Subject: Robot arm for our arc-welding cells

Hello,

We build welding cells for steel fabricators and for public rail workshops, which buy by tender. A tender compares payload, reach and working range on paper, so they must hold as stated. We need a floor-mounted six-axis welding robot with its torch, about 800 a year.

It must carry 15 kg at the tool flange, centred up to 150 mm ahead of it and 100 mm off its axis, and 10 kg more on the forearm. Reach is 1,570 mm from the base axis to the wrist centre. We want at least 135°/s at base, shoulder and elbow, and 250, 250 and 500°/s at the wrist. Tables stand all round, so there can be no dead sector. The arm should also fold back over itself and weld behind. Repeatability is ±0.1 mm. With its torch it may weigh 250 kg.

Our floor plates have three M20 threads on a 440 mm circle, and two 12 mm pins 206 mm from its centre, 129° either side of one thread. The tool flange is ISO 9409-1-50. The torch is a 270 A push-pull MIG/MAG type with a 46 mm shank, a 34 mm hose pack and an 11 mm wire conduit. Our cabinet has a 600 V link, a 46-pin size 24B power plug and a 12-pin M23 data plug.

The cells run two shifts in spatter and grinding dust. Welding current must stay out of the bearings. If control fails at full speed, the three main axes must be caught mechanically. After a motor change, a fitter must find every axis's zero with a hand gauge.

This is a mid-priced machine: cost matters, but a stopped cell costs more. We expect a maker with machining, sheet-metal, welding, painting and assembly shops, and suppliers of castings, forgings, mouldings, gears, heat treatment, cables and electronics.

Regards,
Purchasing, welding cells

The designer's answer:

**What the joints must hold**

The worst static case is the arm stretched out level. A link of 650 mm, then a forearm of 600 mm raised 155 mm above the elbow, give 300 + 650 + √(600² + 155²) = 1,570 mm of reach. The flange lies 140 mm beyond the wrist centre. About the shoulder, the payload asks 150 N × 1.58 m = 237 Nm, and 10 kg at the front hose pad 87 Nm. The arm itself, an estimated 80 kg centred about 0.7 m out, adds 550 Nm. The sum is about 870 Nm. The elbow needs about 300 Nm by the same method.

At the wrist bend the payload's lever is √(290² + 100²) = 307 mm, so 46 Nm, plus a little for the hand. The last axis needs 150 N × 0.1 m = 15 Nm.

**No balancer and no rod**

A parallel rod would let the elbow motor sit at the shoulder. That motor weighs 11.7 kg, so the saving is 115 N × 0.65 m = 75 Nm, under a tenth of the load. But a rod linkage locks when it lines up with the link, which rules out folding the forearm back. The motor therefore rides at the elbow, whose range is −210° to +70°. A spring balancer is left out too, as long as the estimate of the arm's mass holds.

**Main joints: one motor size, cycloidal reducers**

A 10 Nm, 3,000 rpm servomotor through 119 to 1 gives 10 × 119 × 0.8 = 950 Nm and 18,000 / 119 = 151°/s. It serves base, shoulder and elbow. The first two have a reducer 210 mm across, good for 1,100 Nm. The elbow has one of 160 mm, which limits it to 500 Nm. A planetary gearbox with 3 arcminutes of play would move the wrist 1.4 mm at full reach, so it loses to the cycloidal type. Each reducer carries its own output bearings.

Twelve M12 screws on a 140 mm circle hold the link's foot. At 60 kN each and a friction of 0.1 they pass 12 × 60 × 0.1 × 0.07 = 5 kNm, against a peak of 1.8 kNm. Their bare heads would press about 540 MPa on the aluminium. Hardened 24 mm washers bring that down to 195 MPa. Sand-cast A356-T6 yields in tension at about 165 MPa, so a steel ring must replace them, and another the elbow's washers, which press as hard, unless a test shows that the preload stays.

**Wrist motors behind the elbow**

Putting the motors of the last two axes in the hand would move 6.2 kg forward by 0.77 m. That adds 47 Nm at the shoulder and nearly uses up its rating. Their cables would also twist with the wrist. Instead, two motors stand behind the elbow and a third lies beside the beam. Belts drive three nested shafts: a 32 mm tube, a 20 mm tube and a 10 mm shaft. The inner shaft turns at 604 × 50 / 6 = 5,030 rpm; on its bearing span it should whirl only above about 6,200, which is to be tested.

The outer tube drives the forearm roll through a strain wave reducer. Spiral mitre gears and two more belts in the fork's deep cheek feed the other two reducers. Their play comes before ratios of 100 and 50 to 1, so little of it reaches the torch. The drives are rated 110, 67 and 25 Nm, against needs of about 50, 50 and 15. The last three axes meet in one point. Turning one wrist axis also turns the next, which the controller must correct.

**A full turn, and still a hard stop**

A cam against a fixed post would lose the width of both: (31 + 22) mm at a radius of 119 mm is 25°, leaving a dead sector. So the post becomes a lever that trails 12.5° each way before a block stops it. The base then turns ±185°.

All stop buffers are polyurethane, which takes 7 J/cm³. A base block of 28 × 80 × 40 mm takes 627 J, where an overrun brings an estimated 530 J. The shoulder's Ø42 × 60 takes 580 J against 490 J, and the elbow's Ø32 × 32 takes 180 J against 150 J. The wrist bend has Ø22 × 16 buffers, 43 J against 40 J. That is too little if its motor still drives: 150 Nm × 8 / 83 adds 14 J, so these must grow too.

**Castings for the frame, simple stock for the rest**

Column, link, forearm, barrel, fork and swing housing are A356-T6 sand castings. Cores give closed hollow sections with room for cables and shafts, and 800 a year does not repay die-casting tools of this size. The castings get draft, and 3 mm of stock on most machined faces. The link's two reducer seats are cut in one set-up, which keeps shoulder and elbow parallel. In iron, with the same walls, these castings would weigh 7.1 / 2.7 = 2.6 times as much and break the mass limit. The base does not move, so it is ductile iron, with the stop bracket cast in.

Drum shells and lids are laser-cut aluminium sheet. Rings, caps and pulleys are turned. Clamps are sawn from extrusions. The lip seals run on steel. The stop's lever and cam are cut from 450 HB wear plate.

Motors, reducers, bearings, belts, mitre gears, seals, buffers, collision box and torch are bought.

**Cables inside, hose pack outside**

Six motor cables use 6 × 7 = 42 pins of the power plug, and three earth cores take it to 45 of 46. A converter board in the rear box reads the six resolvers and reports through the data plug. The cables enter the drum, where a free loop of 910 mm takes up the base's turn. Those for the elbow and wrist motors then rise through a hood and run through the hollow link to the elbow. None of them passes the wrist.

The hose pack and wire conduit ride in two rubber-lined holders on the forearm. Outside, they can be changed without opening the arm, but they limit it in some poses.

**The torch**

The torch hangs on a collision box that yields at 25 Nm. A laminate disc 20 mm thick separates it from the arm; no screw or dowel bridges the disc. Two dowels at each joint from the collision box to the torch's clamp bring the clamp back to its place. The torch's turn in the clamp must be reset by hand after a change.

**Assembly and service**

Base, column, link, forearm and wrist are joined in turn. The harness is made and tested on the bench, then laid into open clamps while the drum is open all round. Three drum shells close it, each sliding out under the turning cover. Wrist motors shift 1 mm each way to tension their belts, and eccentric rollers tension the two in the fork. Each axis has a capped gauge cartridge that finds a zero notch.

**Against the brief**

- Payload of 15 kg and 10 kg: not yet shown, with the shoulder at about 870 of 950 Nm in static torque. The masses behind this are estimates, and an arm 15% heavier would use up the margin. Its mass and centre must be worked out from the model.
- Reach: met, 1,570 mm.
- Speed: met, 151°/s at the main axes against 135, and 284, 293 and 604°/s at the wrist against 250, 250 and 500.
- No dead sector: met by the bare arm, 370°. With base and shoulder both at their ends the hose pack may run short.
- Folding back: missed as a working pose. The joints reach it, but the hose pack kinks, and the elbow's cables bend on 54 mm where the thickest needs 75 mm. Both must get a much longer loop, which will stand out from the arm; its length is to be worked out with the forearm right back, and with base and shoulder at their ends.
- Mass: met as drawn, 226 of 250 kg with torch; to be added up again with the wider buffers and longer loops.
- Repeatability: to be tested. There are no encoders on the outputs.
- Floor plate, tool flange, torch, hose sizes and cabinet plugs: met, with three M20 on 440 mm, 12 mm pin holes at 206 mm, ISO 9409-1-50, a 46 mm shank, 34 and 11 mm holders, 24B and M23.
- Sealing and life in two shifts: to be tested, once the life of reducers, bearings and belts and the castings' fatigue are worked out.
- Welding current kept out of the bearings: met by the disc while it is clean; with grinding dust on it, to be tested.
- Catching the main axes: missed if a motor still drives, otherwise to be tested. The buffers exceed the estimated energies by only a fifth or less, and a motor that still drives would add to them. At the shoulder, 1,800 Nm over a squeeze of 30 mm at a radius of 127.5 mm adds 424 J, which makes 914 J against 580 J. All three axes need wider buffers, which at the shoulder fit round the reducer only if the column's ring grows too. The parts that carry them must be worked out for the higher force, which may add mass. Forearm roll and flange have no hard stop and rely on the controller.
- Zero by hand gauge: met on all six axes.
- Cost: not costed; suppliers' prices are needed before release.

One more limit: with forearm roll and wrist bend both at their ends, the hose pack runs short. Cell programs must avoid these poses, and the tender must give the wrist's range with the hose pack on, which is still to be worked out. The buyer has yet to say whether that range will do; if not, the loop ahead of the forearm must grow as well.

I have yet to put the wider buffers and the longer loops into the model that follows, and I will not release it without both.

design.py (build123d, millimetres) builds the pieces and their assembly, and ends with product, the parts list, where each made piece names the folder of its shop programs. Its other words: bodies: what moves as one, the first standing still; joins: how the copies of a body hold; joints: a tree, each at 0 in the pose drawn; stops: copies that meet at the end of a range; couples: gears, screws, belts and cables; followers: pushed along until they touch; cables: drawn only; order: each copy with the way it comes from, and how far; show: about six seconds of the product at work; stands: false if it is held, hung or bolted down; mounted: what a wall, door or bench holds; pushed: stays until it is moved on; part_of: the larger machine; yearly: how many are made in a year; spec: the ratings, loads, sizes and flows of such a product; drives: what moves each axis; tools: tool points with their payload; harnesses: wires and cables with their ends, holds and runs, cut to length; tolerances: datums, sizes and fits that matter, by piece. Part 1 of 5:

FILE: design.py
"""Six-axis arc-welding robot, 15 kg payload and 1570 mm reach, with a push-pull torch."""

import math
from bisect import bisect
from collections import namedtuple
from functools import cache

from build123d import *


# ---- Axes. Zero is link arm upright, forearm level ----
SHOULDER_X, SHOULDER_Z, LINK, RISE, FOREARM, HAND = 300, 675, 650, 155, 600, 140
POSE = {"A1": 28, "A2": 41, "A3": -19, "A4": 80, "A5": -82, "A6": -118}
LIMITS = {"A1": (-185, 185), "A2": (-55, 115), "A3": (-210, 70), "A4": (-350, 350), "A5": (-135, 135), "A6": (-350, 350)}
RATIO = {"A1": 119, "A2": 119, "A3": 119, "A4": 100, "A5": 100, "A6": 50}

# ---- Fits, threads and casting ----
PRESS, K5, PLAY = 0.02, 0.01, 0.05  # on the diameter: a light press, a bearing seat, a slip fit
NEEDLE_SEAT = 13.97  # 14 R6, for a drawn cup in a thin wall
SLIDE, SHIM = 0.03, 0.5  # a close sliding fit; the middle one of the shims that are chosen at assembly
LEAD_IN = 0.5  # chamfer of every seat and spigot
STOCK, DRAFT, END_DRAFT = 3, 1.5, 1.1  # on machined faces of castings; degrees
SLOPE = math.tan(math.radians(DRAFT))
PITCH = {3: 0.5, 4: 0.7, 5: 0.8, 6: 1, 8: 1.25, 10: 1.5, 12: 1.75}
CLEARANCE = {3: 3.4, 4: 4.5, 5: 5.5, 6: 6.6, 8: 9, 10: 11, 12: 13.5}
CAP_HEAD = {3: (5.5, 2.5), 4: (7, 3), 5: (8.5, 4), 6: (10, 5), 8: (13, 6), 10: (16, 8), 12: (18, 10)}  # ISO 4762: head, key
FINE_PITCH = 1  # oil plugs and gauge cartridges, M8 x 1

# ---- Bought drives ----
Motor = namedtuple("Motor", "side body length flange spigot circle screw shaft shaft_length key cap sockets socket")
MAIN_MOTOR = Motor(130, 118, 252, 12, 110, 145, 8, 24, 50, 8, 44, (188, 228), 23)
WRIST_MOTOR = Motor(72, 64, 162, 7, 60, 75, 5, 14, 35, 5, 34, (92, 144), 17)
SOCKET_HEIGHT, SOCKET_MOUTH = 20, 24  # a motor's angled socket: its axis above the case, its mouth from the swivel
Cycloid = namedtuple("Cycloid", "d length circle count screw output height out_circle out_screw")
BIG_GEAR = Cycloid(210, 65, 194, 16, 8, 172, 84, 140, 12)  # A1 and A2
ELBOW_GEAR = Cycloid(160, 58, 147, 12, 6, 132, 71, 110, 10)
OUTPUT_SCREWS, GEAR_WALL, GEAR_SEAT, GEAR_PILOT = 12, 24, 5, 80
OIL_WAY, OIL_WAY_R = 7, 30  # a drilled way, and where one passes through the big reducer's output
Wave = namedtuple("Wave", "d length circle count output out_circle out_count out_screw pilot bore cup shaft")
A4_GEAR = Wave(126, 60, 114, 8, 84, 62, 8, 6, 48, 37, 80, 30)
A5_GEAR = Wave(107, 46, 96, 6, 66, 44, 8, 6, 20, 14, 62, 10)
A6_GEAR = Wave(93, 42, 82, 6, 56, 20, 6, 5, 10, 6, 50, 20)
WAVE_BEARING, WAVE_BOSS, WAVE_STEP, WAVE_PLUG = 18, 5, 2, (4, 16)
A6_WAVE_HUB = 9  # shorter than its wave generator, which leaves the shaft's end free for a circlip
WAVE_RECESS, WAVE_PILOT = 3, 2.5  # a pilot is shorter than the output's recess, so that only the bolting face bears
FLANGE_DOWEL, FLANGE_DOWEL_CIRCLE = (6, 16), 36  # the pilot centres the flange; one dowel clocks it and carries A6's torque
BEARINGS = {6004: (20, 42, 12), 6800: (10, 19, 5), 6804: (20, 32, 7), 6806: (30, 42, 7), 6810: (50, 65, 7), 6900: (10, 22, 6)}
Clip = namedtuple("Clip", "groove width thickness back lug")
CIRCLIPS = {10: Clip(9.6, 1.1, 1, 1.8, 3.3), 20: Clip(19, 1.3, 1.2, 2.6, 4), 30: Clip(28.6, 1.6, 1.5, 3.5, 5),  # DIN 471, on shafts
            22: Clip(23, 1.1, 1, 2.5, 4.2), 42: Clip(44.5, 1.85, 1.75, 4.1, 5.9)}  # DIN 472, in bores
SNAP_RING = Clip(43.2, 1.6, 1.5, 2.3, 0)  # SB 42: without lugs, it touches only the outer ring of a thin bearing
WASHERS = {5: (10, 5.3, 1), 8: (16, 8.4, 1.6), 10: (20, 10.5, 2), 12: (24, 13, 2.5)}  # ISO 7089: outside, bore, thickness

# ---- Base, in its own frame ----
FOOT_R, FOOT_HEIGHT, ANCHOR_CIRCLE, BASE_FLOOR = 193, 32, 440, 48
DRUM_R, DRUM_SHEET, DRUM_BOTTOM = 176, 6, 75  # inside radius
DRUM_TOP, SHELL_GAP = 366, 0.4  # each of the three shells slides out under the cover's rim; degrees between two
DRUM_NOTCH, DRUM_SCREW_Z, DRUM_SCREW_ANGLES = 29, 85, (-76, -28, 28, 76, 104, 140, -140, -104)
A1_SEAT = 407
PEDESTAL_TOP, PEDESTAL_PLATE = A1_SEAT - BIG_GEAR.height, 27
A1_DRAIN_R, A1_DRAIN_ANGLE, A1_DRAIN_Z = 99, -15, 303  # A1's oil leaves through the pedestal, behind the front shell
CONSOLE_X, CONSOLE_WIDTH, CONSOLE_TOP = -196, 170, 292
BOX_Z, BOX_SIZE, BOX_DEPTH, BOX_WALL, BOX_WINDOW = 190, (200, 210), 100, 6, (116, 156)
BOX_PARTITION = (44, -22)  # the corner of a wall that shuts the motor inlet off from the board
# The box's floor is closed. The cables pass it in two split frames, whose rubber inserts seal round each of them
Entry = namedtuple("Entry", "at size window screws bore holes")
POWER_ENTRY = Entry((-20, -52), (64, 40), (38, 32), (52, 28), 27, 1)
SIGNAL_ENTRY = Entry((0, 6), (104, 40), (88, 16), (92, 28), 13, 6)
ENTRY_THICKNESS, ENTRY_PITCH, RESOLVER_CABLE = 14, 15, 6.8
BOX_SCREWS, LID_SCREWS, LID_SHEET = (142, 176), (180, 190), 6
GASKET, GASKET_SET = 1, 0.8  # free and squeezed
EARTH_Z, LID_EARTH, FRAME_EARTH = 52, (28, -86), (-110, -76, 76)  # earth screws outside the frame, in the lid and on a post in the drum
MOTOR_INLET, DATA_INLET, MOTOR_INLET_SCREWS = (-26, -52), (66, -52), (130, 32)  # on the lid
BOARD_SIZE, BOARD_Y, BOARD_THICKNESS, STANDOFF = (150, 96), 34, 1.6, 12
BOARD_SCREWS = [(x, y) for x in (-70, 0, 70) for y in (-43, 43)]
LOOP_R, BUNDLE, RAMP_BUNDLE, ARM_BUNDLE, CLIP_EYE = 146, 34, 28, 18, 10  # cable loop in the drum, and the P-clips
CLIP_SCREW = BUNDLE / 2 + CLIP_EYE
BASE_CLIP_ANGLE, BASE_CLIP_R, BASE_CLIP_Z, COVER_CLIP_ANGLES, COVER_CLIP_Z = 112, 139, 96, (92, 192), 372

# ---- End stops. Their buffers are polyurethane of 95 Shore A, which takes 7 J a cubic centimetre at half its height ----
# Each is sized for an overrun at full speed and rated load, with the motor's rotor and the work of gravity.
# A1: a cam swings a trailing lever against a block. 530 J squeeze that by 18.5, with 38 kN on the cam and 27 kN on the lever's bush
STOP_ANGLE, STOP_BRACKET, STOP_CHEEK = 101.25, (204, 300), 19  # in line with a screw of the reducer, and clear of the cable loop's bend
LEVER_X, LEVER_Z, LEVER_FINGER, LEVER_HALF, LEVER_PLATE, LEVER_SWING = 109, 160, 176, 16, 20, 12.5
LEVER_EYE, LEVER_NECK, LEVER_HEAD = 28, (9, 158), 15.5  # the head's flank stands upright on the cam at full squeeze
LEVER_PIN, LEVER_SPIGOT, LEVER_SOCKET, LEVER_BOSS, LEVER_SCREW_SEAT = 40, 25, 8, 28, 12  # the bush's shoulder, clamped with 60 kN, takes the moment
STOP_REACH, STOP_BLOCK, BLOCK_SCREW_SPAN, WAVE_WASHER = 106, (28, 80, 46), 50, (50, 2)
CAM_ANGLE, CAM_PLATE, CAM_RING, CAM_REACH, CAM_DOWEL = 180 - STOP_ANGLE, 25, (87.5, 107), 132, (8, 24)
CAM_DOWEL_DEPTH, CAM_SLOT = 13, 1  # the dowels stand in the reducer; the cam takes one in a hole, and one in a slot this much longer than wide
# A2 (490 J into a buffer for 580) and A3 (150 J, 180): a lug on the link arm, with a buffer at each end.
# Its ends lie set back from two radii, half an angle to each side, and flare toward its root
Lug = namedtuple("Lug", "z r y root middle half set_back d length")
A2_LUG = Lug(0, 127.5, -49, -100, -16, 31, 44, 42, 60)
A3_LUG = Lug(LINK, 98, -55, -118, 172, 26.5, 32, 32, 32)
A2_LUG_RIM, OVERRUN = 151, 2  # the lug's outer face bears the zero notch; degrees from the end of the range to the buffer
LUG_FLARE = 22  # degrees
# A5 (40 J, 43): a flat on the nose meets a buffer in the fork's throat, which is scooped for the buffer's whole stroke
Buffer = namedtuple("Buffer", "d length")
A5_BUFFER, A5_BUFFER_X, NOSE_FLAT, A5_STROKE = Buffer(22, 16), 83, 53, 6  # along A6 and off it; degrees

# ---- Rotating column, in the product's frame ----
DECK_R, DECK_BOTTOM, DECK_TOP, DECK_CORNER = 215, A1_SEAT - GEAR_SEAT, 413, 16
COLLAR_R, COLLAR_BORE, COLLAR_TOP, LEDGE_Z = 106, 95, 560, 532
RING_R, RING_WALL, RING_NEAR, RING_FAR, HUB_R = 168, 11, -66, 46, 118
A2_SEAT, DECK_HUB_R = 3, 119
COLUMN_PLUG_R = 74  # from each motor's axis; A2's oil goes in above its motor and drains below it
# The neck is a closed box, which widens on the motor side as it falls to the collar: 35 MPa at A1's peak torque
NECK_FALL, NECK_BROW, NECK_KNEE, NECK_FLARE, NECK_WINDOW = 225, 50, 130, 12, 50  # its way from A2; how far along that it closes and widens
COVER_R, COVER_RIM, COVER_TOP, COVER_WALL = 208, 368, 386, 6
COVER_SCREW_CIRCLE, COVER_SCREW_ANGLES = 227, (-65, -10, 45, 105, 165)
HOOD_ANGLES, HOOD_ROOF, HOOD_SHEET, HOOD_SOCKET, HOOD_HOLE = (-167, -88), 461, 2, (-44, -160), (-158, 432)
CABLE_HOLE_ANGLE, CABLE_HOLE_R, CABLE_HOLE, WEB_HOLE = 146, 150, 40, (168, 488)
DECK_CLAMP, DECK_CLAMP_TILT = (46, -158, 424), 22
A1_GAUGE_ANGLE, A1_GAUGE_R, A1_NOTCH_Z, GAUGE_REACH = 165, 191, 377, 10.5

# ---- Link arm: origin on A2, z toward A3 ----
LINK_FOOT_R, LINK_NECK_R, LINK_HEAD_R, LINK_WALL = 95, 55, 71, 9
LINK_PARTING, LINK_BACK, LINK_LEAN = -128, -240, 0.14  # the flanks lean in toward the back
A3_SEAT = -15
LINK_FOOT_FACE, LINK_HEAD_FACE = A2_SEAT - BIG_GEAR.height, A3_SEAT - ELBOW_GEAR.height
LINK_FOOT_SCREWS, LINK_HEAD_SCREWS, LINK_HEAD_RIM, HEAD_RELIEF = -108, -138, -147, 3  # the middle of the head stands proud of its screw seats
LINK_RAMPS = (((-126, -100), (-250, 152), (-250, -100)), ((-250, 446), (-210, 568, 240), (-143, 636), (-143, 660), (-250, 660)))  # (y, z): the back falls away
LINK_CLAMP_Z, LINK_CEILING = 360, LINK_BACK + 12
LINK_EARTH_Y, LINK_EARTH_Z = -114, 492
LINK_NOTCH = 5  # across the zero notches of A2 and A3

# ---- Forearm: origin on A3, x forward ----
DISC_R, DISC_FACE, DISC_HOLE_CIRCLE = 125, -35, 210
DISC_HOLE_ANGLES, DISC_LUGS = (-145, -115, -55, -25, 53, 83, 113, 143, 173), ((17, 23, 40), (30, 39, 40), (20, 34, 28))  # two ribs and the web between them
BELT_BOX_REAR, BELT_BOX_FLOOR, BELT_BOX_FRONT, MOTOR_PLATE = -82, -38, -26, 8
BELT_ROOM = ((-67, 138), (0, 123), (137, 123, 8), (137, 190, 8), (86, 203), (-67, 205))
BELT_BOX = ((-86, 124), (0, 109), (148, 113), (148, 198), (88, 215), (0, 218), (-86, 215))
PLATE_SCREWS = ((0, 212), (-60, 126), (20, 116), (140, 121), (140, 193), (96, 206))
FRONT_FLANGE, BARREL_REAR, BARREL_FRONT, BARREL_D, BARREL_CIRCLE = 247, 280, 372, 148, 137
HOSE_HOLDERS, HOLDER_SPAN = ((-68, 226), (168, 234)), 80  # x and height of each pad
FOREARM_CLAMP = (162, -20, 100)
REAR_BEARING_X, FRONT_BEARING_X = BELT_BOX_FLOOR + 5, 265

# ---- Belts, HTD 5M x 9, and mitre gears ----
BELT_PITCH, BELT_WIDTH, BELT_LAND, BELT_BACK = 5, 9, 0.57, 1.2
PULLEY_WIDTH, PULLEY_RIM, GROOVE, GROOVE_DEPTH, SMALL_TEETH, LARGE_TEETH = 12, 1.2, 3.3, 2.2, 20, 28
A4_SPAN, REAR_SPAN, REAR_ANGLE, A5_SPAN, A6_SPAN = 105, 50, 25, 188.5, 138.5  # belts 350, 200, 480 and 380 long
PULLEY_X = {"A4": -53, "A5": -67, "A6": -81}  # rear face of each pulley in the belt box
PULLEY_Y = {"A5": -83, "A6": -70}  # inner face of each pulley in the fork
MOTOR_SHIFT = 1  # a wrist motor slides this far each way to tension its belt
SIGHT_HOLE, SIGHT_HOLE_Y = 18, 18  # over each motor belt: a hook holds the loop open through it, and a gauge tries the tension
ROLLER_D, ROLLER_THROW, ROLLER_HEIGHT, ROLLER_LEAD = 28, 3, 14, 30  # eccentric rollers tension the fork's belts
ROLLER_Z = {"A5": -19.4, "A6": 19.8}  # at half travel; from there a roller lets out 1.2 of belt, or takes up 2.6
PULLEY_SCREW_Z = 6.5
FLATS = {10: 4, 18: 8.5, 20: 9, 30: 14}  # shaft diameter: its driving flat, from the axis
MODULE, GEAR_TEETH, GEAR_FACE, GEAR_TOE, GEAR_BACK, GEAR_HUB, GEAR_SCREW = 2, 18, 8, 13, 30, 26, 25  # from the apex
GEAR_BORE, GEAR_SHOULDER, SPIRAL = 18, GEAR_BACK + SHIM, 20  # at this spiral angle a gear thrusts on its shim in both senses

# ---- Wrist: origin on the wrist centre, y along A5 ----
A4_FACE, FORK_NECK, FORK_THROAT = -248, -224, -104
FORK_SPIGOT, FORK_SHOULDER, SEAL_TRACK, SLEEVE_LENGTH = 74, FORK_NECK - 3, 80, 14  # the barrel's seal runs on a steel sleeve
CHEEK_R, CHEEK_REAR, CHEEK_INNER, CHEEK_FLOOR, CHEEK_SEAM, CHEEK_WALL, BELT_COVER = 49, -222, -64, -69, -92, 10, 8
CHEEK_RIB_Y = -78
ARM_INNER, ARM_OUTER, ARM_R, ARM_STEP = 79, 96, 55, 72  # the thin cheek, and the step on its inner side
CHEEK_SCREWS = [(x, z) for x in (-182, -146, -88, -20) for z in (-44, 44)] + [(44, 0), (-217, 0)]
GEAR_ROOM, PORT_Y, FILLER, FILLER_Z, FILLER_TURN = 39.5, 72, (-147, -54), 52, 119
NEAR_BEARING, FAR_BEARING, PIVOT_BEARING, CLIP_GROOVE = 32, 50, 21, CIRCLIPS[42][:2]  # from the gear's apex
TRUNNION_Y, TRUNNION_D, TRUNNION_CIRCLE, SUPPORT_Y, SLEEVE_BEARING, TIP_BEARING_X = -64, 54, 65, -46, 58, -124
GEAR_ROOM_END, NECK_RELIEF = -138, 0.3  # the neck's bearing thrusts on the A4 output, and stands clear of its seat's floor
A5_FACE, HUB_D, HUB_FLANGE, HUB_CIRCLE, HUB_FLOOR = 76, 66, 84, 76, 9
A5_NOTCH_R, A5_NOTCH_Y, A5_SEAL = 64, ARM_STEP - 2, (A5_GEAR.output, 76, 4)
SWING_R, SWING_TOP, SWING_BOTTOM, SEAL_RING, SEAL_RING_CIRCLE = 70, 48, -53.5, 9, 126
NOSE_R, NOSE_FACE, NOSE_COVER, NOSE_CIRCLE, A6_FACE = 62, 104, 10, 110, 108
ISO_CIRCLE, ISO_RECESS, ISO_RIM, FLANGE_FLOOR, FLANGE_TRACK = 50, 31.5, 63, 14, 70  # ISO 9409-1-50

# ---- Torch mount and torch: x along A6, the wire runs toward -z ----
ADAPTER, ADAPTER_D, CRASH_BOX, CRASH_CIRCLE, CRASH_LENGTH = 14, 82, 68, 68, 104
CRASH_PIVOT, CRASH_BALL, CRASH_TILT = CRASH_BOX - 6, 40, 8
INSULATOR, INSULATOR_CIRCLE, TORCH_ARM = 20, 34, 12
DOWEL_CIRCLE, MOUNT_DOWEL = 38, (4, 12)  # two dowels at each face of the mount bring the wire back to its place
ARM_DOWEL_ZONE, CLAMP_DOWEL_ZONE = 0.04, 0.02  # position tolerances of the dowel holes between torch arm and clamp
INSULATOR_X = HAND + ADAPTER + CRASH_LENGTH
TORCH_X, TORCH_D, TORCH_SHANK, TORCH_CLAMP_D, TORCH_CLAMP_Z = 335, 76, 46, 65, (-94, -52)
NECK_D, NECK_START, NECK_STRAIGHT, NECK_BEND_R, NECK_ANGLE, NECK_END, NECK_TURN, NOZZLE = 22, -96, 55, 70, 22, 34, 5, 78

# ---- Conduits and their clamps ----
CONDUIT, HOSE, LINER = 40.5, 34, 11  # bores; the first two squeeze their corrugated hoses by 0.8
CLAMP_WIDTH, CLAMP_HALF, CLAMP_LENGTH, CLAMP_SPAN = 68, 27, 34, 54
STRAP_R, STRAP_SHEET, STRAP_WIDTH, STRAP_CENTRE, STRAP_TAB, POST = 25, 2, 36, 29, 49, 17
LINER_HALF, HOSE_Z, LINER_AT = 21, 20, (-8, 44)  # above a holder's pad


# ======== Places, patterns and features ========

BOTTOM = (Align.CENTER, Align.CENTER, Align.MIN)
TOP = (Align.CENTER, Align.CENTER, Align.MAX)
CUT = Mode.SUBTRACT


def polar(r, angle, centre=(0, 0)):
    return centre[0] + r * math.cos(math.radians(angle)), centre[1] + r * math.sin(math.radians(angle))


def circle(d, count, start=0, centre=(0, 0)):
    """Spots evenly spaced on a pitch circle."""
    return [polar(d / 2, start + 360 * k / count, centre) for k in range(count)]


def corners(size, centre=(0, 0)):
    return [(centre[0] + i * size[0] / 2, centre[1] + j * size[1] / 2) for i, j in ((1, 1), (-1, 1), (-1, -1), (1, -1))]


def at(way, level, spot=(0, 0)):
    """The place on the face at that level which looks along way ("-Y"); spot gives the other two coordinates."""
    axis = "XYZ".index(way[1])
    origin, normal = [*spot[:axis], level, *spot[axis:]], [0, 0, 0]
    normal[axis] = 1 if way[0] == "+" else -1
    return Location(Plane(tuple(origin), (0, 1, 0) if axis == 0 else (1, 0, 0), tuple(normal)))


def on(way, level, spots=((0, 0),)):
    return [at(way, level, spot) for spot in spots]


def radial(r, angle, z):
    """The place on an upright cylinder that looks outward."""
    return Rot(0, 0, angle) * at("+X", r, (0, z))


def outline(points, radius=0, plane=Plane.XY):
    """A polygon with rounded corners; a third number is that corner's own radius."""
    with BuildSketch(plane) as sketch:
        with BuildLine():
            Polyline([p[:2] for p in points], close=True)
        make_face()
        for p in points:
            if r := p[2] if len(p) > 2 else radius:
                fillet(sketch.vertices().sort_by_distance((*p[:2], 0))[0], r)
    return sketch.sketch


def broken(profile, size=LEAD_IN):
    """(radius, z) of a (diameter, z) profile, listed anticlockwise, with its square outer edges chamfered."""
    points, out = [Vector(d / 2, z) for d, z in profile], []
    for before, p, after in zip(points[-1:] + points, points, points[1:] + points[:1]):
        a, b = p - before, after - p
        square = p.X > 0 and a.normalized().cross(b.normalized()).Z > 0.999 and min(a.length, b.length) > 2.1 * size > 0
        out += [p - a.normalized() * size, p + b.normalized() * size] if square else [p]
    return [(p.X, p.Y) for p in out]


def spun(points, place=Location(), mode=Mode.ADD):
    """Revolves (radius, z) points about the z axis of the place."""
    revolve(place * outline(points, plane=Plane.XZ), Axis(place), mode=mode)


def turned(profile, place=Location(), mode=Mode.ADD):
    spun(broken(profile), place, mode)


def rods(places, d, z0, z1, mode=Mode.ADD):
    """A cylinder from z0 to z1 at each place."""
    with Locations(*[place * Pos(0, 0, z0) for place in places]):
        Cylinder(d / 2, z1 - z0, align=BOTTOM, mode=mode)


def bosses(places, d, depth, mode=Mode.ADD):
    """A drafted boss whose top, d across, lies at each place."""
    with Locations(*places):
        Cone(d / 2 + 2 * SLOPE * depth, d / 2, depth, align=TOP, mode=mode)


def drafted(sketch, way, *lengths, mode=Mode.ADD):
    """Extrudes a sketch on the parting with draft; a negative length goes the other way."""
    for length in lengths:
        heading = Vector(way) * math.copysign(1, length)
        face = sketch.face()
        extrude(face if face.normal_at().dot(heading) > 0 else -face, abs(length), taper=DRAFT, mode=mode)


def roof(y, way):
    """All beyond level y, under a ridge along x that gives a face across y its draft."""
    fall = way * 80 * SLOPE
    return outline([(y - fall, -80), (y, 0), (y - fall, 80), (y + way * 50, 80), (y + way * 50, -80)], plane=Plane.YZ)


def gabled(points, place=Location()):
    """Spins a boss whose axis lies in the parting. Its two ends get their draft by falling away from a ridge along x."""
    size, low, high = max(p[0] for p in points) + 1, min(p[1] for p in points) + 0.1, max(p[1] for p in points) - 0.1
    fall = size * math.tan(math.radians(END_DRAFT))
    with BuildPart() as boss:
        spun(points, Rot(0, 0, 45))
        extrude(outline([(0, low), (size, low + fall), (size, high - fall), (0, high), (-size, high - fall), (-size, low + fall)], plane=Plane.YZ),
                size, both=True, mode=Mode.INTERSECT)
    add(place * boss.part)


# A machined feature, at places whose z axis looks out of the metal.
#   face: takes the stock, depth high, off a circle, or a ring (outer, inner)     pad: the same off a rectangle
#   bore, seat: a rough bore, a fitted one with a lead-in                        groove: size across, depth wide
#   drill, ream: plain holes     pin: a reamed one with a flat floor     spot: a flat seat for a head     sink: a countersink
#   blind, socket: a hole that ends in the drill's point, and one that is reamed as well
#   tap, through, fine: a blind thread, one right through, a fine one right through     port: a blind fine one
Cut = namedtuple("Cut", "kind places size depth")


def tap_drill(cut):
    """Pitch, diameter and depth of the hole that is drilled for a thread."""
    pitch = FINE_PITCH if cut.kind in ("fine", "port") else PITCH[cut.size]
    return pitch, cut.size - pitch, cut.depth + 3 * pitch


def ream_drill(size, depth):
    return round(size) - 0.25, depth + 1


@cache
def chips(kind, size, depth):
    """What one such cut takes away."""
    with BuildPart() as room:
        if kind == "pad":
            Box(*size, depth, align=BOTTOM)
        elif kind in ("face", "spot"):
            outer, inner = size if isinstance(size, tuple) else (size, 0)
            spun([(inner / 2, 0), (outer / 2, 0), (outer / 2, depth), (inner / 2, depth)])
        elif kind == "sink":
            spun([(0, -size / 2), (size / 2, 0), (0, 0)])
        elif kind in ("blind", "socket"):
            spun([(0, -depth - 0.3 * size), (size / 2, -depth), (size / 2, 0), (0, 0)])
        elif kind == "seat":
            spun([(0, -depth), (size / 2, -depth), (size / 2, -LEAD_IN), (size / 2 + LEAD_IN, 0), (0, 0)])
        elif kind in ("tap", "fine", "port", "ream"):
            d, deep = ream_drill(size, depth) if kind == "ream" else tap_drill(Cut(kind, [], size, depth))[1:]
            spun([(0, -deep), (d / 2, -deep), (d / 2, -depth), (size / 2, -depth), (size / 2, 0), (0, 0)])
        else:
            Cylinder(size / 2, depth, align=TOP)
    return room.part


def machine(cuts):
    if cuts:
        add([place * chips(kind, size, depth) for kind, places, size, depth in cuts for place in places], mode=CUT)


def sector(plane, r0, r1, a0, a1, root, tip, grow=0):
    """Part of a ring that stands on the plane from level root to level tip, with draft."""
    faces = []
    for level, more in ((root, grow + SLOPE * abs(tip - root)), (tip, grow)):
        with BuildSketch(plane.offset(level)) as plan:
            with BuildLine():
                arcs = [CenterArc((0, 0), r, a0 - math.degrees(more / r), a1 - a0 + 2 * math.degrees(more / r)) for r in (r1 + more, r0 - more)]
                Line(arcs[0] @ 0, arcs[1] @ 0)
                Line(arcs[0] @ 1, arcs[1] @ 1)
            make_face()
        faces.append(plan.sketch)
    loft(faces)


def section(x, y0, y1, half, r0, r1):
    """The outline across x of a casting that parts on z = 0: its two sides, half its thickness, the radius at each side."""
    lean = SLOPE * half
    return outline([(y1, 0, 0), (y1 - lean, half, r1), (y0 + lean, half, r0), (y0, 0, 0), (y0 + lean, -half, r0), (y1 - lean, -half, r1)], plane=Plane.YZ.offset(x))


def flowing(rows, place=Location(), wall=0, mode=Mode.ADD, count=12):
    """Lofts through rows of sections, taken at even steps on curves that never overshoot them."""
    rates = [[(v - u) / (b[0] - a[0]) for u, v in zip(a, b)] for a, b in zip(rows, rows[1:])]
    slopes = [rates[0], *([2 * p * q / (p + q) if p * q > 0 else 0 for p, q in zip(a, b)] for a, b in zip(rates, rates[1:])), rates[-1]]
    faces = []
    for i in range(count):
        x = rows[0][0] + (rows[-1][0] - rows[0][0]) * i / (count - 1)
        k = min(bisect([r[0] for r in rows], x), len(rows) - 1) - 1
        h = rows[k + 1][0] - rows[k][0]
        t = (x - rows[k][0]) / h
        _, y0, y1, half, r0, r1 = [(1 + 2 * t) * (1 - t) ** 2 * a + t * (1 - t) ** 2 * h * p + t * t * (3 - 2 * t) * b + t * t * (t - 1) * h * q
                                   for a, b, p, q in zip(rows[k], rows[k + 1], slopes[k], slopes[k + 1])]
        faces.append(place * section(x, y0 + wall, y1 - wall, half - wall, r0 - wall, r1 - wall))
    loft(faces, mode=mode)


def motor_seat(place, motor, depth):
    """The spigot bore and the four threads that take a servomotor."""
    return [Cut("seat", [place], motor.spigot, 5),
            Cut("tap", [place * Pos(*p) for p in circle(motor.circle, 4, 45)], motor.screw, depth)]


def plug_port(places, depth):
    """The seat and the thread of a sunk oil plug, and the way that leads on from it."""
    return [Cut("spot", places, 14, 11), Cut("port", places, 8, 10), Cut("drill", places, OIL_WAY, depth)]


def case_spots(gear, centre=(0, 0)):
    return circle(gear.circle, gear.count, 45 + 180 / gear.count, centre)


def output_spots(gear, centre=(0, 0)):
    return circle(gear.out_circle, OUTPUT_SCREWS, 0, centre)


def clamp_screws(place, height=0):
    return [place * Pos(side * CLAMP_SPAN / 2, 0, height) for side in (1, -1)]


# ======== Castings: the raw casting with its stock, the cored room, and what is machined ========

ANCHORS = circle(ANCHOR_CIRCLE, 3)
BOX_PLACE = at("-X", CONSOLE_X, (0, BOX_Z)) * Rot(0, 0, 180)
BASE_CLIP = Rot(0, 0, BASE_CLIP_ANGLE) * Pos(BASE_CLIP_R, 0, BASE_CLIP_Z)
DRAIN_HOLES = circle(280, 8)
EARTH_PLACE, FRAME_EARTH_PLACE = at("-X", CONSOLE_X, (0, EARTH_Z)), Pos(*FRAME_EARTH)
LEVER_PLACE, A1_DRAIN = radial(LEVER_X, STOP_ANGLE, LEVER_Z), radial(A1_DRAIN_R, A1_DRAIN_ANGLE, A1_DRAIN_Z)
LEVER_STOPS = [LEVER_PLACE * Rot(0, 0, -side * LEVER_SWING) * Pos(side * (LEVER_HALF + STOP_BLOCK[2]), STOP_REACH, LEVER_PLATE / 2) * Rot(0, -side * 90, 0)
               for side in (1, -1)]
BLOCK_SPOTS = circle(BLOCK_SCREW_SPAN, 2, 90)
BLOCK_SCREWS = [stop * Pos(*spot, -STOP_CHEEK) * Rot(180, 0, 0) for stop in LEVER_STOPS for spot in BLOCK_SPOTS]
A1_NOTCH = polar(A1_GAUGE_R, A1_GAUGE_ANGLE)
NOTCH_POST_PLACE, NOTCH_POST_FOOT = at("+Z", CONSOLE_TOP - 2, A1_NOTCH), (12, 20)
BASE_CUTS = [
    Cut("drill", on("-Z", BASE_FLOOR - 15, DRAIN_HOLES), CLEARANCE[6], 18),
    Cut("face", on("-Z", 0), (504, 330), STOCK),
    Cut("spot", on("-Z", PEDESTAL_TOP - PEDESTAL_PLATE, output_spots(BIG_GEAR)), 25, 3),
    Cut("face", on("+Z", PEDESTAL_TOP), 180, STOCK),
    Cut("seat", on("+Z", PEDESTAL_TOP), GEAR_PILOT, GEAR_SEAT),
    Cut("drill", on("+Z", PEDESTAL_TOP, output_spots(BIG_GEAR)), CLEARANCE[12], PEDESTAL_PLATE + 2),
    Cut("spot", on("+Z", FOOT_HEIGHT, ANCHORS), 42, STOCK),
    Cut("drill", on("-Z", 0, ANCHORS), 22, FOOT_HEIGHT + STOCK),
    Cut("ream", on("-Z", 0, [polar(206, 129), polar(206, -129)]), 12, FOOT_HEIGHT + STOCK),  # locating pins
    Cut("pad", on("-X", CONSOLE_X, [(0, CONSOLE_TOP / 2)]), (CONSOLE_WIDTH + 30, 330), STOCK + 1),
    Cut("tap", [BOX_PLACE * Pos(*p) for p in corners(BOX_SCREWS)], 6, 12),
    Cut("pad", [LEVER_PLACE], (60, 60), STOCK + 1),
    Cut("socket", [LEVER_PLACE], LEVER_SPIGOT, LEVER_SOCKET),
    Cut("through", [LEVER_PLACE * Pos(0, 0, -LEVER_SOCKET - 3.5)], 12, LEVER_BOSS - LEVER_SOCKET - 3.5),
    Cut("drill", on("+Z", PEDESTAL_TOP - GEAR_SEAT, [polar(OIL_WAY_R, A1_DRAIN_ANGLE)]), OIL_WAY, PEDESTAL_TOP - GEAR_SEAT - A1_DRAIN_Z),
    Cut("pad", [A1_DRAIN], (26, 20), STOCK + 1),
    Cut("port", [A1_DRAIN], 8, 10),
    Cut("blind", [A1_DRAIN], OIL_WAY, A1_DRAIN_R - OIL_WAY_R + 3),
    Cut("drill", BLOCK_SCREWS, CLEARANCE[6], STOP_CHEEK + 1),
    Cut("spot", [NOTCH_POST_PLACE], 18, STOCK),
    Cut("ream", [NOTCH_POST_PLACE], *NOTCH_POST_FOOT),
    Cut("spot", [FRAME_EARTH_PLACE], 13, STOCK),
    Cut("tap", [FRAME_EARTH_PLACE], 5, 12),
    Cut("tap", [EARTH_PLACE], 8, 13),
    Cut("through", [radial(DRUM_R, a, DRUM_SCREW_Z) for a in DRUM_SCREW_ANGLES], 5, 10),
    Cut("tap", [BASE_CLIP * Pos(CLIP_SCREW, 0)], 6, 12),
]


def stop_buttress():
    """The stop's bracket as the pattern has it, down to the floor; a core takes away its pocket and all below it."""
    half = [(20, -92), (104, -115), (139, -115)]
    with BuildPart() as buttress:
        drafted(Rot(0, 0, STOP_ANGLE) * outline(half + [(x, -y) for x, y in half[::-1]], 20, Plane.XY.offset(BASE_FLOOR - 4)), (0, 0, 1), STOP_BRACKET[1] - BASE_FLOOR + 4)
    return buttress.part


def stop_bracket():
    """Two cheeks that back the stop blocks; the cable passes under them."""
    with BuildPart() as bracket:
        add(stop_buttress())
        split(bisect_by=Plane.XY.offset(STOP_BRACKET[0]))
        seat = polar(LEVER_HALF + STOP_BLOCK[2], -LEVER_SWING)
        half = [seat, polar(LEVER_FINGER, 90 - LEVER_SWING, seat)]
        back = [polar(out, -LEVER_SWING, half[k]) for out, k in ((STOP_CHEEK, 0), (60, 0), (60, 1), (STOP_CHEEK, 1))]
        for room in (half + [(-x, y) for x, y in half[::-1]], back, [(-x, y) for x, y in back]):
            extrude(LEVER_PLACE * Pos(0, 0, -6.5) * outline(room), 50, dir=LEVER_PLACE.z_axis.direction, mode=CUT)
    return bracket.part


@cache
def base_casting():
    top = PEDESTAL_TOP + STOCK
    with BuildPart() as base:
        with BuildSketch(Plane.XY.offset(-STOCK)) as feet:
            with PolarLocations(0, 3):
                add(outline([(160, -66, 0), (248, -30), (248, 30), (160, 66, 0)], 24))
        extrude(feet.sketch, FOOT_HEIGHT + 2 * STOCK, taper=2 * DRAFT)
        # foot ring, floor and pedestal
        spun([(0, -STOCK), (FOOT_R + 1, -STOCK), (FOOT_R - 1, DRUM_BOTTOM, 5), (DRUM_R - 0.25, DRUM_BOTTOM), (DRUM_R - 0.65, 95, 2), (167.5, 95, 3),
              (166, BASE_FLOOR, 8), (103, BASE_FLOOR, 10), (95.5, top - 13, 3), (85, top - 13, 2), (84.5, top), (0, top)])
        # console for the connector box, bracket and boss for the trailing stop, a rib for the drain plug, and posts for the earth screw and the cable clip
        half = CONSOLE_WIDTH / 2
        drafted(outline([(CONSOLE_X - 11, -half), (-150, -half), (-160, -50), (-160, 50), (-150, half), (CONSOLE_X - 11, half)], 9, Plane.XY.offset(-STOCK)),
                (0, 0, 1), CONSOLE_TOP + STOCK)
        add(stop_bracket())
        bosses([LEVER_PLACE * Pos(0, 0, STOCK)], 52, 19)
        drafted(Rot(0, 0, A1_DRAIN_ANGLE) * outline(corners((40, 34), (A1_DRAIN_R - 10.5, 0)), 9, Plane.XY.offset(BASE_FLOOR - 4)), (0, 0, 1), A1_DRAIN_Z + 12 - BASE_FLOOR)
        bosses([FRAME_EARTH_PLACE * Pos(0, 0, 2)], 12, 34)
        drafted(BASE_CLIP * outline(corners((20, 20), (CLIP_SCREW - 2.5, 0)), 8, Plane.XY.offset(BASE_FLOOR - 4 - BASE_CLIP_Z)), (0, 0, 1), BASE_CLIP_Z - BASE_FLOOR + 4)
    return base.part


def base_hollow():
    ceiling = PEDESTAL_TOP - PEDESTAL_PLATE - 2
    with BuildPart() as room:
        spun([(0, ceiling), (84, ceiling, 1), (91, BASE_FLOOR - 15, 20), (170, BASE_FLOOR - 15, 8), (172, -2 * STOCK), (0, -2 * STOCK)])
        rods([LEVER_PLACE], 30, -LEVER_BOSS, 0, CUT)  # lengthens the lever screw's thread
    return room.part


def base_room():
    """The core that forms the console's upright face and its cable window."""
    with BuildPart() as room:
        with Locations(at("-X", CONSOLE_X - STOCK, (0, CONSOLE_TOP / 2))):
            Box(CONSOLE_WIDTH + 40, CONSOLE_TOP + 40, 30, align=BOTTOM)
        with BuildSketch(BOX_PLACE * Pos(0, 0, STOCK)):
            RectangleRounded(*BOX_WINDOW, 16)
        extrude(amount=-47)
    return room.part


def make_base_frame():
    with BuildPart() as base:
        add(base_casting())
        add([base_hollow(), base_room()], mode=CUT)
        machine(BASE_CUTS)
    return base.part


SHOULDER = (SHOULDER_X, SHOULDER_Z)
A1_MOTOR = at("+Z", A1_SEAT + GEAR_WALL)
A2_MOTOR = at("+Y", A2_SEAT + GEAR_WALL, SHOULDER)
DECK_CLAMP_PLACE = Pos(*DECK_CLAMP) * Rot(0, -DECK_CLAMP_TILT, 0) * Rot(DRAFT, 0, 0) * Rot(0, 0, 90)
COVER_SCREWS = [polar(COVER_SCREW_CIRCLE / 2, a) for a in COVER_SCREW_ANGLES]
A1_GAUGE = at("+Z", DECK_TOP, A1_NOTCH)
A2_AXIS = Pos(SHOULDER_X, 0, SHOULDER_Z)
A2_GAUGE = A2_AXIS * Rot(0, A2_LUG.middle, 0) * at("+Z", RING_R) * Rot(DRAFT, 0, 0) * Pos(0, A2_LUG.y - 0.4)
DECK_GROMMET, WEB_GROMMET = at("+Z", DECK_TOP, polar(CABLE_HOLE_R, CABLE_HOLE_ANGLE)), at("-Y", -6, WEB_HOLE)
LASHING_BOSS = at("+Y", 0, polar(RING_R + 1, -17, SHOULDER))
COLUMN_PLUGS = [A1_MOTOR * Pos(-COLUMN_PLUG_R, 0), A2_MOTOR * Pos(0, -COLUMN_PLUG_R), A2_MOTOR * Pos(0, COLUMN_PLUG_R)]
COLUMN_CUTS = [
    Cut("face", on("-Z", DECK_BOTTOM), 2 * DECK_R + 30, 10),
    Cut("seat", on("-Z", DECK_BOTTOM), BIG_GEAR.d, GEAR_SEAT),
    Cut("bore", on("-Z", A1_SEAT), 60, GEAR_WALL + STOCK),
    Cut("tap", on("-Z", A1_SEAT, case_spots(BIG_GEAR)), 8, 20),
    Cut("tap", on("-Z", DECK_BOTTOM, COVER_SCREWS), 5, 12),
    Cut("bore", on("-Z", DECK_BOTTOM, [polar(CABLE_HOLE_R, CABLE_HOLE_ANGLE)]), CABLE_HOLE, 18),
    Cut("face", [A1_MOTOR], 176, STOCK),
    *motor_seat(A1_MOTOR, MAIN_MOTOR, 15),
    Cut("face", on("-Y", A2_SEAT - GEAR_SEAT - 3, [SHOULDER]), BIG_GEAR.d + 6, 7),
    Cut("seat", on("-Y", A2_SEAT - GEAR_SEAT - 3, [SHOULDER]), BIG_GEAR.d, GEAR_SEAT + 3),
    Cut("tap", on("-Y", A2_SEAT, case_spots(BIG_GEAR, SHOULDER)), 8, 17),
    Cut("face", [A2_MOTOR], 190, 6),
    *motor_seat(A2_MOTOR, MAIN_MOTOR, 15),
    Cut("bore", [A2_MOTOR], 60, GEAR_WALL),
    Cut("fine", COLUMN_PLUGS, 8, GEAR_WALL),
    Cut("bore", [WEB_GROMMET], CABLE_HOLE, 12),
    Cut("spot", [DECK_GROMMET], CABLE_HOLE + 8, 4),
    Cut("tap", clamp_screws(DECK_CLAMP_PLACE), 6, 13),
    Cut("spot", [A1_GAUGE], 18, 4),
    Cut("fine", on("-Z", DECK_BOTTOM, [A1_NOTCH]), 8, 15),
    Cut("fine", [A2_GAUGE], 8, RING_WALL + 1),
]


def shoulder_outline(inset, bottom, blend=0):
    """The shoulder ring and the two flanks that run from it down to the deck; the front one may blend into it."""
    r = RING_R - inset
    front, rear = polar(r, -39, SHOULDER), polar(r, 166, SHOULDER)
    toe = (front[0] - (front[1] - bottom) * 1.35, bottom)
    with BuildSketch(Plane.XZ) as sketch:
        with BuildLine():
            ThreePointArc(front, polar(r, 90, SHOULDER), rear)
            Polyline(rear, (rear[0] - (rear[1] - bottom) * math.tan(math.radians(14)), bottom), toe, front)
        make_face()
        fillet(sketch.vertices().sort_by_distance((*front, 0))[0], 120 - inset)
        if blend:
            fillet(sketch.vertices().sort_by_distance((*toe, 0))[0], blend)
    return sketch.sketch


def spoke(angle, r0, r1, width):
    along, across = Vector(*polar(1, angle)), Vector(*polar(width / 2, angle + 90))
    return outline([tuple(Vector(*SHOULDER) + along * r + across * side)[:2] for r, side in ((r0, -1), (r1, -1), (r1, 1), (r0, 1))], plane=Plane.XZ)


def deck():
    """Two like halves, each of which thins away from the parting."""
    with BuildPart() as disc:
        rods([Rot(0, 0, -90)], 2 * DECK_R, DECK_BOTTOM - 15, DECK_TOP + 15)
        split(bisect_by=Plane(Pos(0, 0, DECK_TOP + 4) * Rot(-END_DRAFT, 0, 0)), keep=Keep.BOTTOM)
        fillet(disc.faces().sort_by(Axis.Z)[-1].edges(), 3)
        split(bisect_by=Plane(Pos(0, 0, DECK_BOTTOM - 5.7) * Rot(END_DRAFT, 0, 0)))
        split(bisect_by=Plane.ZX)
        add(Rot(0, 0, 180) * disc.part)
    return disc.part


NECK_LINE = A2_AXIS * Rot(0, -NECK_FALL, 0)


def shoulder_pocket(floor, rim):
    """The pocket on one side of the web; that on the motor side ends at the neck."""
    with BuildPart() as pocket:
        drafted(Pos(0, rim, 0) * shoulder_outline(RING_WALL, DECK_TOP - 2, 260), (0, 1, 0), floor - rim)
        if rim > 0:
            split(bisect_by=Plane(NECK_LINE * Rot(0, 0, -2 * DRAFT) * at("-X", NECK_BROW)))
        fillet(pocket.faces().sort_by(Axis.Y)[-1 if rim < 0 else 0].edges(), 4)
    return pocket.part


def neck_side(wall=0):
    """Cuts away all beyond the column's motor side, or beyond the inside of its wall."""
    knee = (NECK_KNEE, RING_FAR - wall)
    extrude(NECK_LINE * outline([(-200, knee[1]), (*knee, 200), polar(400, NECK_FLARE, knee), (-200, 200)]), 300, both=True, mode=CUT)

def ledge(side):
    """A ledge for a lifting fork; its top blends into the collar."""
    with BuildPart() as shelf:
        loft([outline([(x0, LEDGE_Z - h), (x1, LEDGE_Z - h), (x1, COLLAR_TOP), (x0, COLLAR_TOP)], 4, Plane.XZ.offset(side * y))
              for y, x0, x1, h in ((45, -74, 92, 12), (122, -64, 46, 8))])
        spun([(COLLAR_R - 0.5, LEDGE_Z + 9.5, 10), (150, LEDGE_Z + 7), (150, COLLAR_TOP + 5), (COLLAR_R - 0.5, COLLAR_TOP + 5)], mode=CUT)
    return shelf.part


@cache
def column_casting():
    with BuildPart() as column:
        # shoulder ring with a pocket on each side of its web
        drafted(shoulder_outline(0, DECK_BOTTOM + 2), (0, 1, 0), RING_NEAR, 110)
        neck_side()
        flanks = column.faces().filter_by(lambda face: abs(face.normal_at().Y) < 0.5)
        fillet([e for e in flanks.edges() if e.center().Z > 450 and min(abs(v.Y) for v in e.vertices()) > 1], 3)
        add([shoulder_pocket(-6, RING_NEAR), shoulder_pocket(6, RING_FAR)], mode=CUT)
        spun([(0, -11), (109, -9), (110, -26), (HUB_R - 1, -26, 3), (HUB_R, 0), (HUB_R - 1, 26, 6), (0, 44)], at("+Y", 0, SHOULDER))
        spun([(0, 32.5), (86, 30), (88, 26.5), (102, 26), (104, 60), (0, 62)], at("+Y", 0, SHOULDER) * Rot(0, 0, 20), CUT)  # the motor's pad
        for side, limit, reach in zip((-1, 1), LIMITS["A2"], (RING_R + 20, RING_R - 7)):  # A2 stop ribs, buttressed on their backs
            face = A2_AXIS * Rot(0, limit + A2_LUG.middle + side * (A2_LUG.half + OVERRUN), 0) * Pos(side * (A2_LUG.length - A2_LUG.set_back), 0)
            loft([face * outline([(side * x0, r), (side * x1, r), (side * x1, reach + x1 * (0.2 - 0.33 * side)), (side * x0, reach)], plane=Plane.XZ.offset(-y))
                  for y, x0, x1, r in ((-3, -1, 40, HUB_R - 8), (RING_NEAR + 3, 0.5, 16, HUB_R - 4))])
        sector(Plane.XZ.shift_origin((SHOULDER_X, 0, SHOULDER_Z)), HUB_R - 6, HUB_R + 1, -152, -55, 3, 55)  # a curved rib ties them under the reducer
        for angle in range(-30, 150, 50):  # ribs on the motor side
            drafted(spoke(angle, 96, RING_R - 5, 10), (0, 1, 0), 24)
        spun([(0, -24), (7, -24, 4), (14, -14, 8), (16, 0), (15, 14, 8), (0, 15)], LASHING_BOSS)  # lashing boss
        spun([(0, -5.5), (23, -4, 3), (24, 0), (23, 4, 3), (0, 5.5)], at("+Y", 0, polar(RING_R - 2, -17, SHOULDER)) * Rot(0, 0, 180))  # and its rib
        # deck, cut away behind for the cable hood
        add(deck())
        extrude(outline([(DECK_CORNER - 6, 0), (DECK_CORNER, -230), (-230, -230), (-230, 0)], plane=Plane.XY.offset(380)), 50, dir=(0, 0, 1), mode=CUT)
        gabled([(0, DECK_BOTTOM - 5), (DECK_HUB_R, DECK_BOTTOM - 5), (DECK_HUB_R, DECK_TOP + 4.5), (COLLAR_R, DECK_TOP + 5.5, 11),
                (COLLAR_R, COLLAR_TOP + 2, 5), (0, COLLAR_TOP + 2)])
        # ledges for the lifting forks, and the sloping pad of the conduit clamp
        add([ledge(1), ledge(-1)])
        loft([DECK_CLAMP_PLACE * outline([(half, 0), (-half, 0), (-half + 3, -25 - 0.03 * x), (half + 4, -10 - 0.03 * x)], plane=Plane.YZ.offset(x))
              for x, half in ((-38, 17), (98, 21))])
    return column.part


def column_room():
    """The well in the collar where the A1 motor stands."""
    pad = A1_SEAT + GEAR_WALL + STOCK
    with BuildPart() as room:
        spun([(0, pad), (COLLAR_BORE, pad, 5), (COLLAR_BORE + 1, COLLAR_TOP + 30), (0, COLLAR_TOP + 34)])
    return room.part


@cache
def neck_room():
    """The room in the neck. Its core is held in two windows, one of which passes the cable."""
    with BuildPart() as room:
        drafted(Pos(0, 6, 0) * shoulder_outline(RING_WALL, DECK_TOP + 9, 200), (0, 1, 0), 100)
        neck_side(RING_WALL)
        split(bisect_by=Plane(NECK_LINE * at("+X", NECK_BROW + RING_WALL + 2)))
        rods(on("+Y", 0, [SHOULDER]), 2 * HUB_R + 1, 0, 110, CUT)
        rods(on("+Z", 0), 2 * COLLAR_R + 4, DECK_BOTTOM, SHOULDER_Z, CUT)
        bosses(on("+Y", 100, [WEB_HOLE]), NECK_WINDOW - 6, 80)
        bosses(on("+Y", 80, [polar(146, 280, SHOULDER)]), 26, 60)
    return room.part


def make_rotating_column():
    with BuildPart() as column:
        add(column_casting())
        add([column_room(), neck_room()], mode=CUT)
        machine(COLUMN_CUTS)
    return column.part


COVER_CLIPS = [Rot(0, 0, a) * Pos(LOOP_R, 0, COVER_CLIP_Z) * Rot(0, 180, 0) for a in COVER_CLIP_ANGLES]
HOOD_PLACE, HOOD_BORE = Pos(*HOOD_SOCKET, HOOD_ROOF + HOOD_SHEET), 22
HOOD_LID_SPOTS = [polar(r, angle) for r in (140, 188) for angle in (HOOD_ANGLES[0] + 7, HOOD_ANGLES[1] - 7)]
HOOD_LID_SCREWS = on("+Z", HOOD_ROOF, HOOD_LID_SPOTS)
HOOD_SPOTS = circle(30, 2, 90)  # size 3A bulkhead housing: two M3, 30 apart
HOOD_SCREWS = [HOOD_PLACE * Pos(*spot) for spot in HOOD_SPOTS]
COVER_CUTS = [
    Cut("face", on("+Z", DECK_BOTTOM), (2 * DECK_HUB_R + 3, 198), 2),
    Cut("drill", on("+Z", DECK_BOTTOM, COVER_SCREWS), CLEARANCE[5], 24),
    Cut("bore", on("+Z", COVER_TOP, [polar(CABLE_HOLE_R, CABLE_HOLE_ANGLE)]), CABLE_HOLE, COVER_WALL),
    Cut("pad", on("+Z", HOOD_ROOF, [(-96, -116)]), (230, 200), 3),
    Cut("bore", on("+Z", HOOD_ROOF, [HOOD_SOCKET]), HOOD_BORE, 7),
    Cut("bore", on("+Z", HOOD_ROOF, [polar(164, -133)]), 50, 7),  # under the lid, to guide the cables by hand
    Cut("through", [place * Pos(0, 0, -HOOD_SHEET) for place in HOOD_SCREWS], 3, 7),
    Cut("through", HOOD_LID_SCREWS, 4, 7),
    Cut("bore", on("+X", 8, [HOOD_HOLE]), 38, 16),
    Cut("drill", on("+Z", COVER_TOP, [A1_NOTCH]), CLEARANCE[8], COVER_WALL),
    Cut("tap", [clip * Pos(CLIP_SCREW, 0) for clip in COVER_CLIPS], 6, 9.5),
]


def hood(wall=0):
    """The hump under which the cables rise from the drum; with a wall, the room inside it."""
    with BuildPart() as hump:
        sector(Plane.XY, DECK_HUB_R + 5, COVER_R - 4, *HOOD_ANGLES, COVER_TOP - 4 - wall, HOOD_ROOF - (wall or -2), -wall)
        fillet([e for e in hump.edges() if e.center().Z > COVER_TOP], 3 if wall else 8)
    return hump.part


@cache
def cover_casting():
    under = COVER_TOP - COVER_WALL
    with BuildPart() as cover:
        spun([(106.5, under), (COVER_R - 7, under, 3), (COVER_R - 6, COVER_RIM), (COVER_R, COVER_RIM), (COVER_R + 0.5, under), (COVER_R, COVER_TOP, 3),
              (DECK_HUB_R + 1, COVER_TOP), (DECK_HUB_R, DECK_BOTTOM + 2), (107.5, DECK_BOTTOM + 2)])
        add(hood())
        sector(Plane.XY, DECK_HUB_R - 3, DECK_HUB_R + 8, HOOD_ANGLES[0] + 1.5, HOOD_ANGLES[1] - 1.5, COVER_TOP - 2, DECK_BOTTOM - 1)
        add(hood(COVER_WALL + 1), mode=CUT)
        # a lip runs 2 above the shells all round, and floors the hood outside them
        spun([(DRUM_R - 1, COVER_TOP - 1), (DRUM_R - 0.5, COVER_RIM), (DRUM_R + 5, COVER_RIM), (DRUM_R + 5.5, under), (COVER_R - 7, under), (COVER_R - 7, COVER_TOP - 1)])
        bosses([clip * Pos(CLIP_SCREW, 0) for clip in COVER_CLIPS], 18, 10)
    return cover.part


def make_drum_cover():
    with BuildPart() as cover:
        add(cover_casting())
        machine(COVER_CUTS)
    return cover.part


ENTRY_SCREWS = [spot for entry in (POWER_ENTRY, SIGNAL_ENTRY) for spot in corners(entry.screws, entry.at)]
BOX_CUTS = [
    Cut("pad", on("-Z", 0), (BOX_SIZE[0] + 10, BOX_SIZE[1] + 10), 2),
    Cut("drill", on("-Z", 0, corners(BOX_SCREWS)), CLEARANCE[6], BOX_WALL),
    Cut("through", on("-Z", 0, ENTRY_SCREWS), 4, BOX_WALL),
    Cut("pad", on("+Z", BOX_DEPTH), (BOX_SIZE[0] + 10, BOX_SIZE[1] + 10), 2),
    Cut("tap", on("+Z", BOX_DEPTH, corners(LID_SCREWS)), 5, 14),
]


@cache
def box_casting():
    with BuildPart() as box:
        with BuildSketch(Plane.XY.offset(BOX_DEPTH + 2)) as rim:
            RectangleRounded(*BOX_SIZE, 12)
        drafted(rim.sketch, (0, 0, -1), BOX_DEPTH + 4)
        for entry in (POWER_ENTRY, SIGNAL_ENTRY):
            drafted(outline(corners(entry.window, entry.at), 5, Plane.XY.offset(BOX_WALL)), (0, 0, -1), BOX_WALL + 2, mode=CUT)
    return box.part


def box_rooms():
    """The room of the motor inlet and that of the board; they leave a post for a lid screw in each corner."""
    x, y = BOX_SIZE[0] / 2 - BOX_WALL, BOX_SIZE[1] / 2 - BOX_WALL
    (u0, u1), (v0, v1) = ((middle - BOX_WALL / 2, middle + BOX_WALL / 2) for middle in BOX_PARTITION)
    with BuildPart() as rooms:
        for plan in ([(u0, v0), (-x, v0), (-x, 16 - y), (16 - x, -y), (u0, -y)],
                     [(x, y - 16), (x - 16, y), (16 - x, y), (-x, y - 16), (-x, v1), (u1, v1), (u1, -y), (x - 16, -y), (x, 16 - y)]):
            drafted(outline(plan, 6, Plane.XY.offset(BOX_DEPTH + 3)), (0, 0, -1), BOX_DEPTH + 3 - BOX_WALL)
        fillet(rooms.faces().group_by(Axis.Z)[0].edges(), 2)
    return rooms.solids()


def make_connector_box():
    with BuildPart() as box:
        add(box_casting())
        add(box_rooms(), mode=CUT)
        machine(BOX_CUTS)
    return box.part


ELBOW = (0, LINK)
LINK_CLAMP_PLACE = at("+Y", LINK_CEILING, (0, LINK_CLAMP_Z))
LINK_CLAMP_SCREWS = on("-Y", LINK_CEILING - 5, [(side * CLAMP_SPAN / 2, LINK_CLAMP_Z) for side in (1, -1)])
LINK_EARTH_PLACE = at("-Y", LINK_EARTH_Y, (0, LINK_EARTH_Z))


def lug_middle(lug):
    return Pos(0, lug.y, lug.z) * Rot(0, lug.middle, 0)


def lug_ends(lug):
    return [lug_middle(lug) * Rot(0, side * lug.half, 0) * Pos(-side * lug.set_back, 0, lug.r) * Rot(0, side * 90, 0) * Rot(-DRAFT, 0, 0) for side in (1, -1)]


A2_NOTCH_R = A2_LUG_RIM + SLOPE * (A2_LUG.d / 2 + 1 + LINK_NOTCH)  # its whole mouth lies outside the lug's drafted face
LINK_NOTCHES = [lug_middle(A2_LUG) * at("+Z", A2_NOTCH_R), lug_middle(A3_LUG) * at("+Y", A3_LUG.d / 2 + 1, (0, A3_LUG.r))]
LINK_DRAINS = [(side * x, z) for x, z in ((50, 101), (27, 485), (25, 515)) for side in (1, -1)]
LINK_CUTS = [
    Cut("drill", on("-Y", LINK_PARTING, LINK_DRAINS), CLEARANCE[6], 48),
    Cut("face", on("+Y", LINK_FOOT_FACE), 200, STOCK),
    Cut("face", on("+Y", LINK_HEAD_FACE, [ELBOW]), 144, STOCK),
    Cut("seat", [at("+Y", LINK_FOOT_FACE), at("+Y", LINK_HEAD_FACE, ELBOW)], GEAR_PILOT, GEAR_SEAT),
    Cut("drill", on("+Y", LINK_FOOT_FACE, output_spots(BIG_GEAR)), CLEARANCE[12], 30),
    Cut("drill", on("+Y", LINK_HEAD_FACE, output_spots(ELBOW_GEAR, ELBOW)), CLEARANCE[10], 54),
    Cut("face", on("-Y", LINK_HEAD_SCREWS - HEAD_RELIEF, [ELBOW]), ELBOW_GEAR.out_circle + WASHERS[10][0] + 2, 60),
    Cut("spot", on("-Y", LINK_HEAD_SCREWS, output_spots(ELBOW_GEAR, ELBOW)), WASHERS[10][0] + 1, HEAD_RELIEF + 1),
    Cut("spot", on("-Y", LINK_FOOT_SCREWS, output_spots(BIG_GEAR)), WASHERS[12][0] + 1, 130),
    Cut("spot", LINK_CLAMP_SCREWS, 15, 12),
    Cut("drill", LINK_CLAMP_SCREWS, CLEARANCE[6], 6),
    Cut("spot", [LINK_EARTH_PLACE], 20, 8),
    Cut("through", [LINK_EARTH_PLACE], 5, 12),
    Cut("tap", lug_ends(A2_LUG), 8, 13),
    Cut("tap", lug_ends(A3_LUG), 6, 10),
    Cut("sink", LINK_NOTCHES, LINK_NOTCH, 0),  # zero notches
]


def link_plan(y, inset, z0=None, z1=None, corner=0):
    """The link's tapered outline at level y, between its round ends or cut square at z0 and z1."""
    lean = inset + (LINK_LEAN if y < LINK_PARTING else 2 * SLOPE) * abs(y - LINK_PARTING)
    foot, neck, tilt = LINK_FOOT_R - lean, LINK_NECK_R - lean, math.degrees(math.asin((LINK_FOOT_R - LINK_NECK_R) / LINK))
    flank = lambda z: ((foot - z * math.sin(math.radians(tilt))) / math.cos(math.radians(tilt)), z)
    (x0, low), (x1, high) = flank(z0) if z0 else polar(foot, tilt), flank(z1) if z1 else polar(neck, tilt, ELBOW)
    with BuildSketch(Plane.XZ.offset(-y)) as plan:
        with BuildLine():
            Line((-x0, low), (x0, low)) if z0 else ThreePointArc((-x0, low), (0, -foot), (x0, low))
            Line((x0, low), (x1, high))
            Line((x1, high), (-x1, high)) if z1 else ThreePointArc((x1, high), (0, LINK + neck), (-x1, high))
            Line((-x1, high), (-x0, low))
        make_face()
        if corner:
            fillet([v for v in plan.vertices() if round(v.Y) in (z0, z1)], corner)
    return plan.sketch


def link_section(z):
    """The right half of the link's section: a flat belly, a leaning flank and a crowned back."""
    half = LINK_FOOT_R - (LINK_FOOT_R - LINK_NECK_R) * z / LINK
    t = min(max((z - 60) / 240, 0), 1)
    belly = LINK_FOOT_FACE - 3 - 19 * t * t * (3 - 2 * t)
    return [(half - 1.5, belly, 14), (half, LINK_PARTING, 0), (half - LINK_LEAN * (LINK_PARTING - LINK_BACK), LINK_BACK + 2, 17)]


def stop_lug(lug, inner, outer):
    with BuildPart() as post:
        sector(Plane.XZ.shift_origin((0, 0, lug.z)), inner, outer, 90 - lug.middle - lug.half, 90 - lug.middle + lug.half, -lug.root, -lug.y - lug.d / 2 - 1)
        knee = (-lug.d / 2 - 3, 0)
        toe = polar(60, 180 - LUG_FLARE, knee)
        for end in lug_ends(lug):
            extrude(end * outline([(lug.d, 0), (*knee, 15), toe, (toe[0], 70), (lug.d, 70)], plane=Plane.YZ), 60, both=True, mode=CUT)
    return post.part
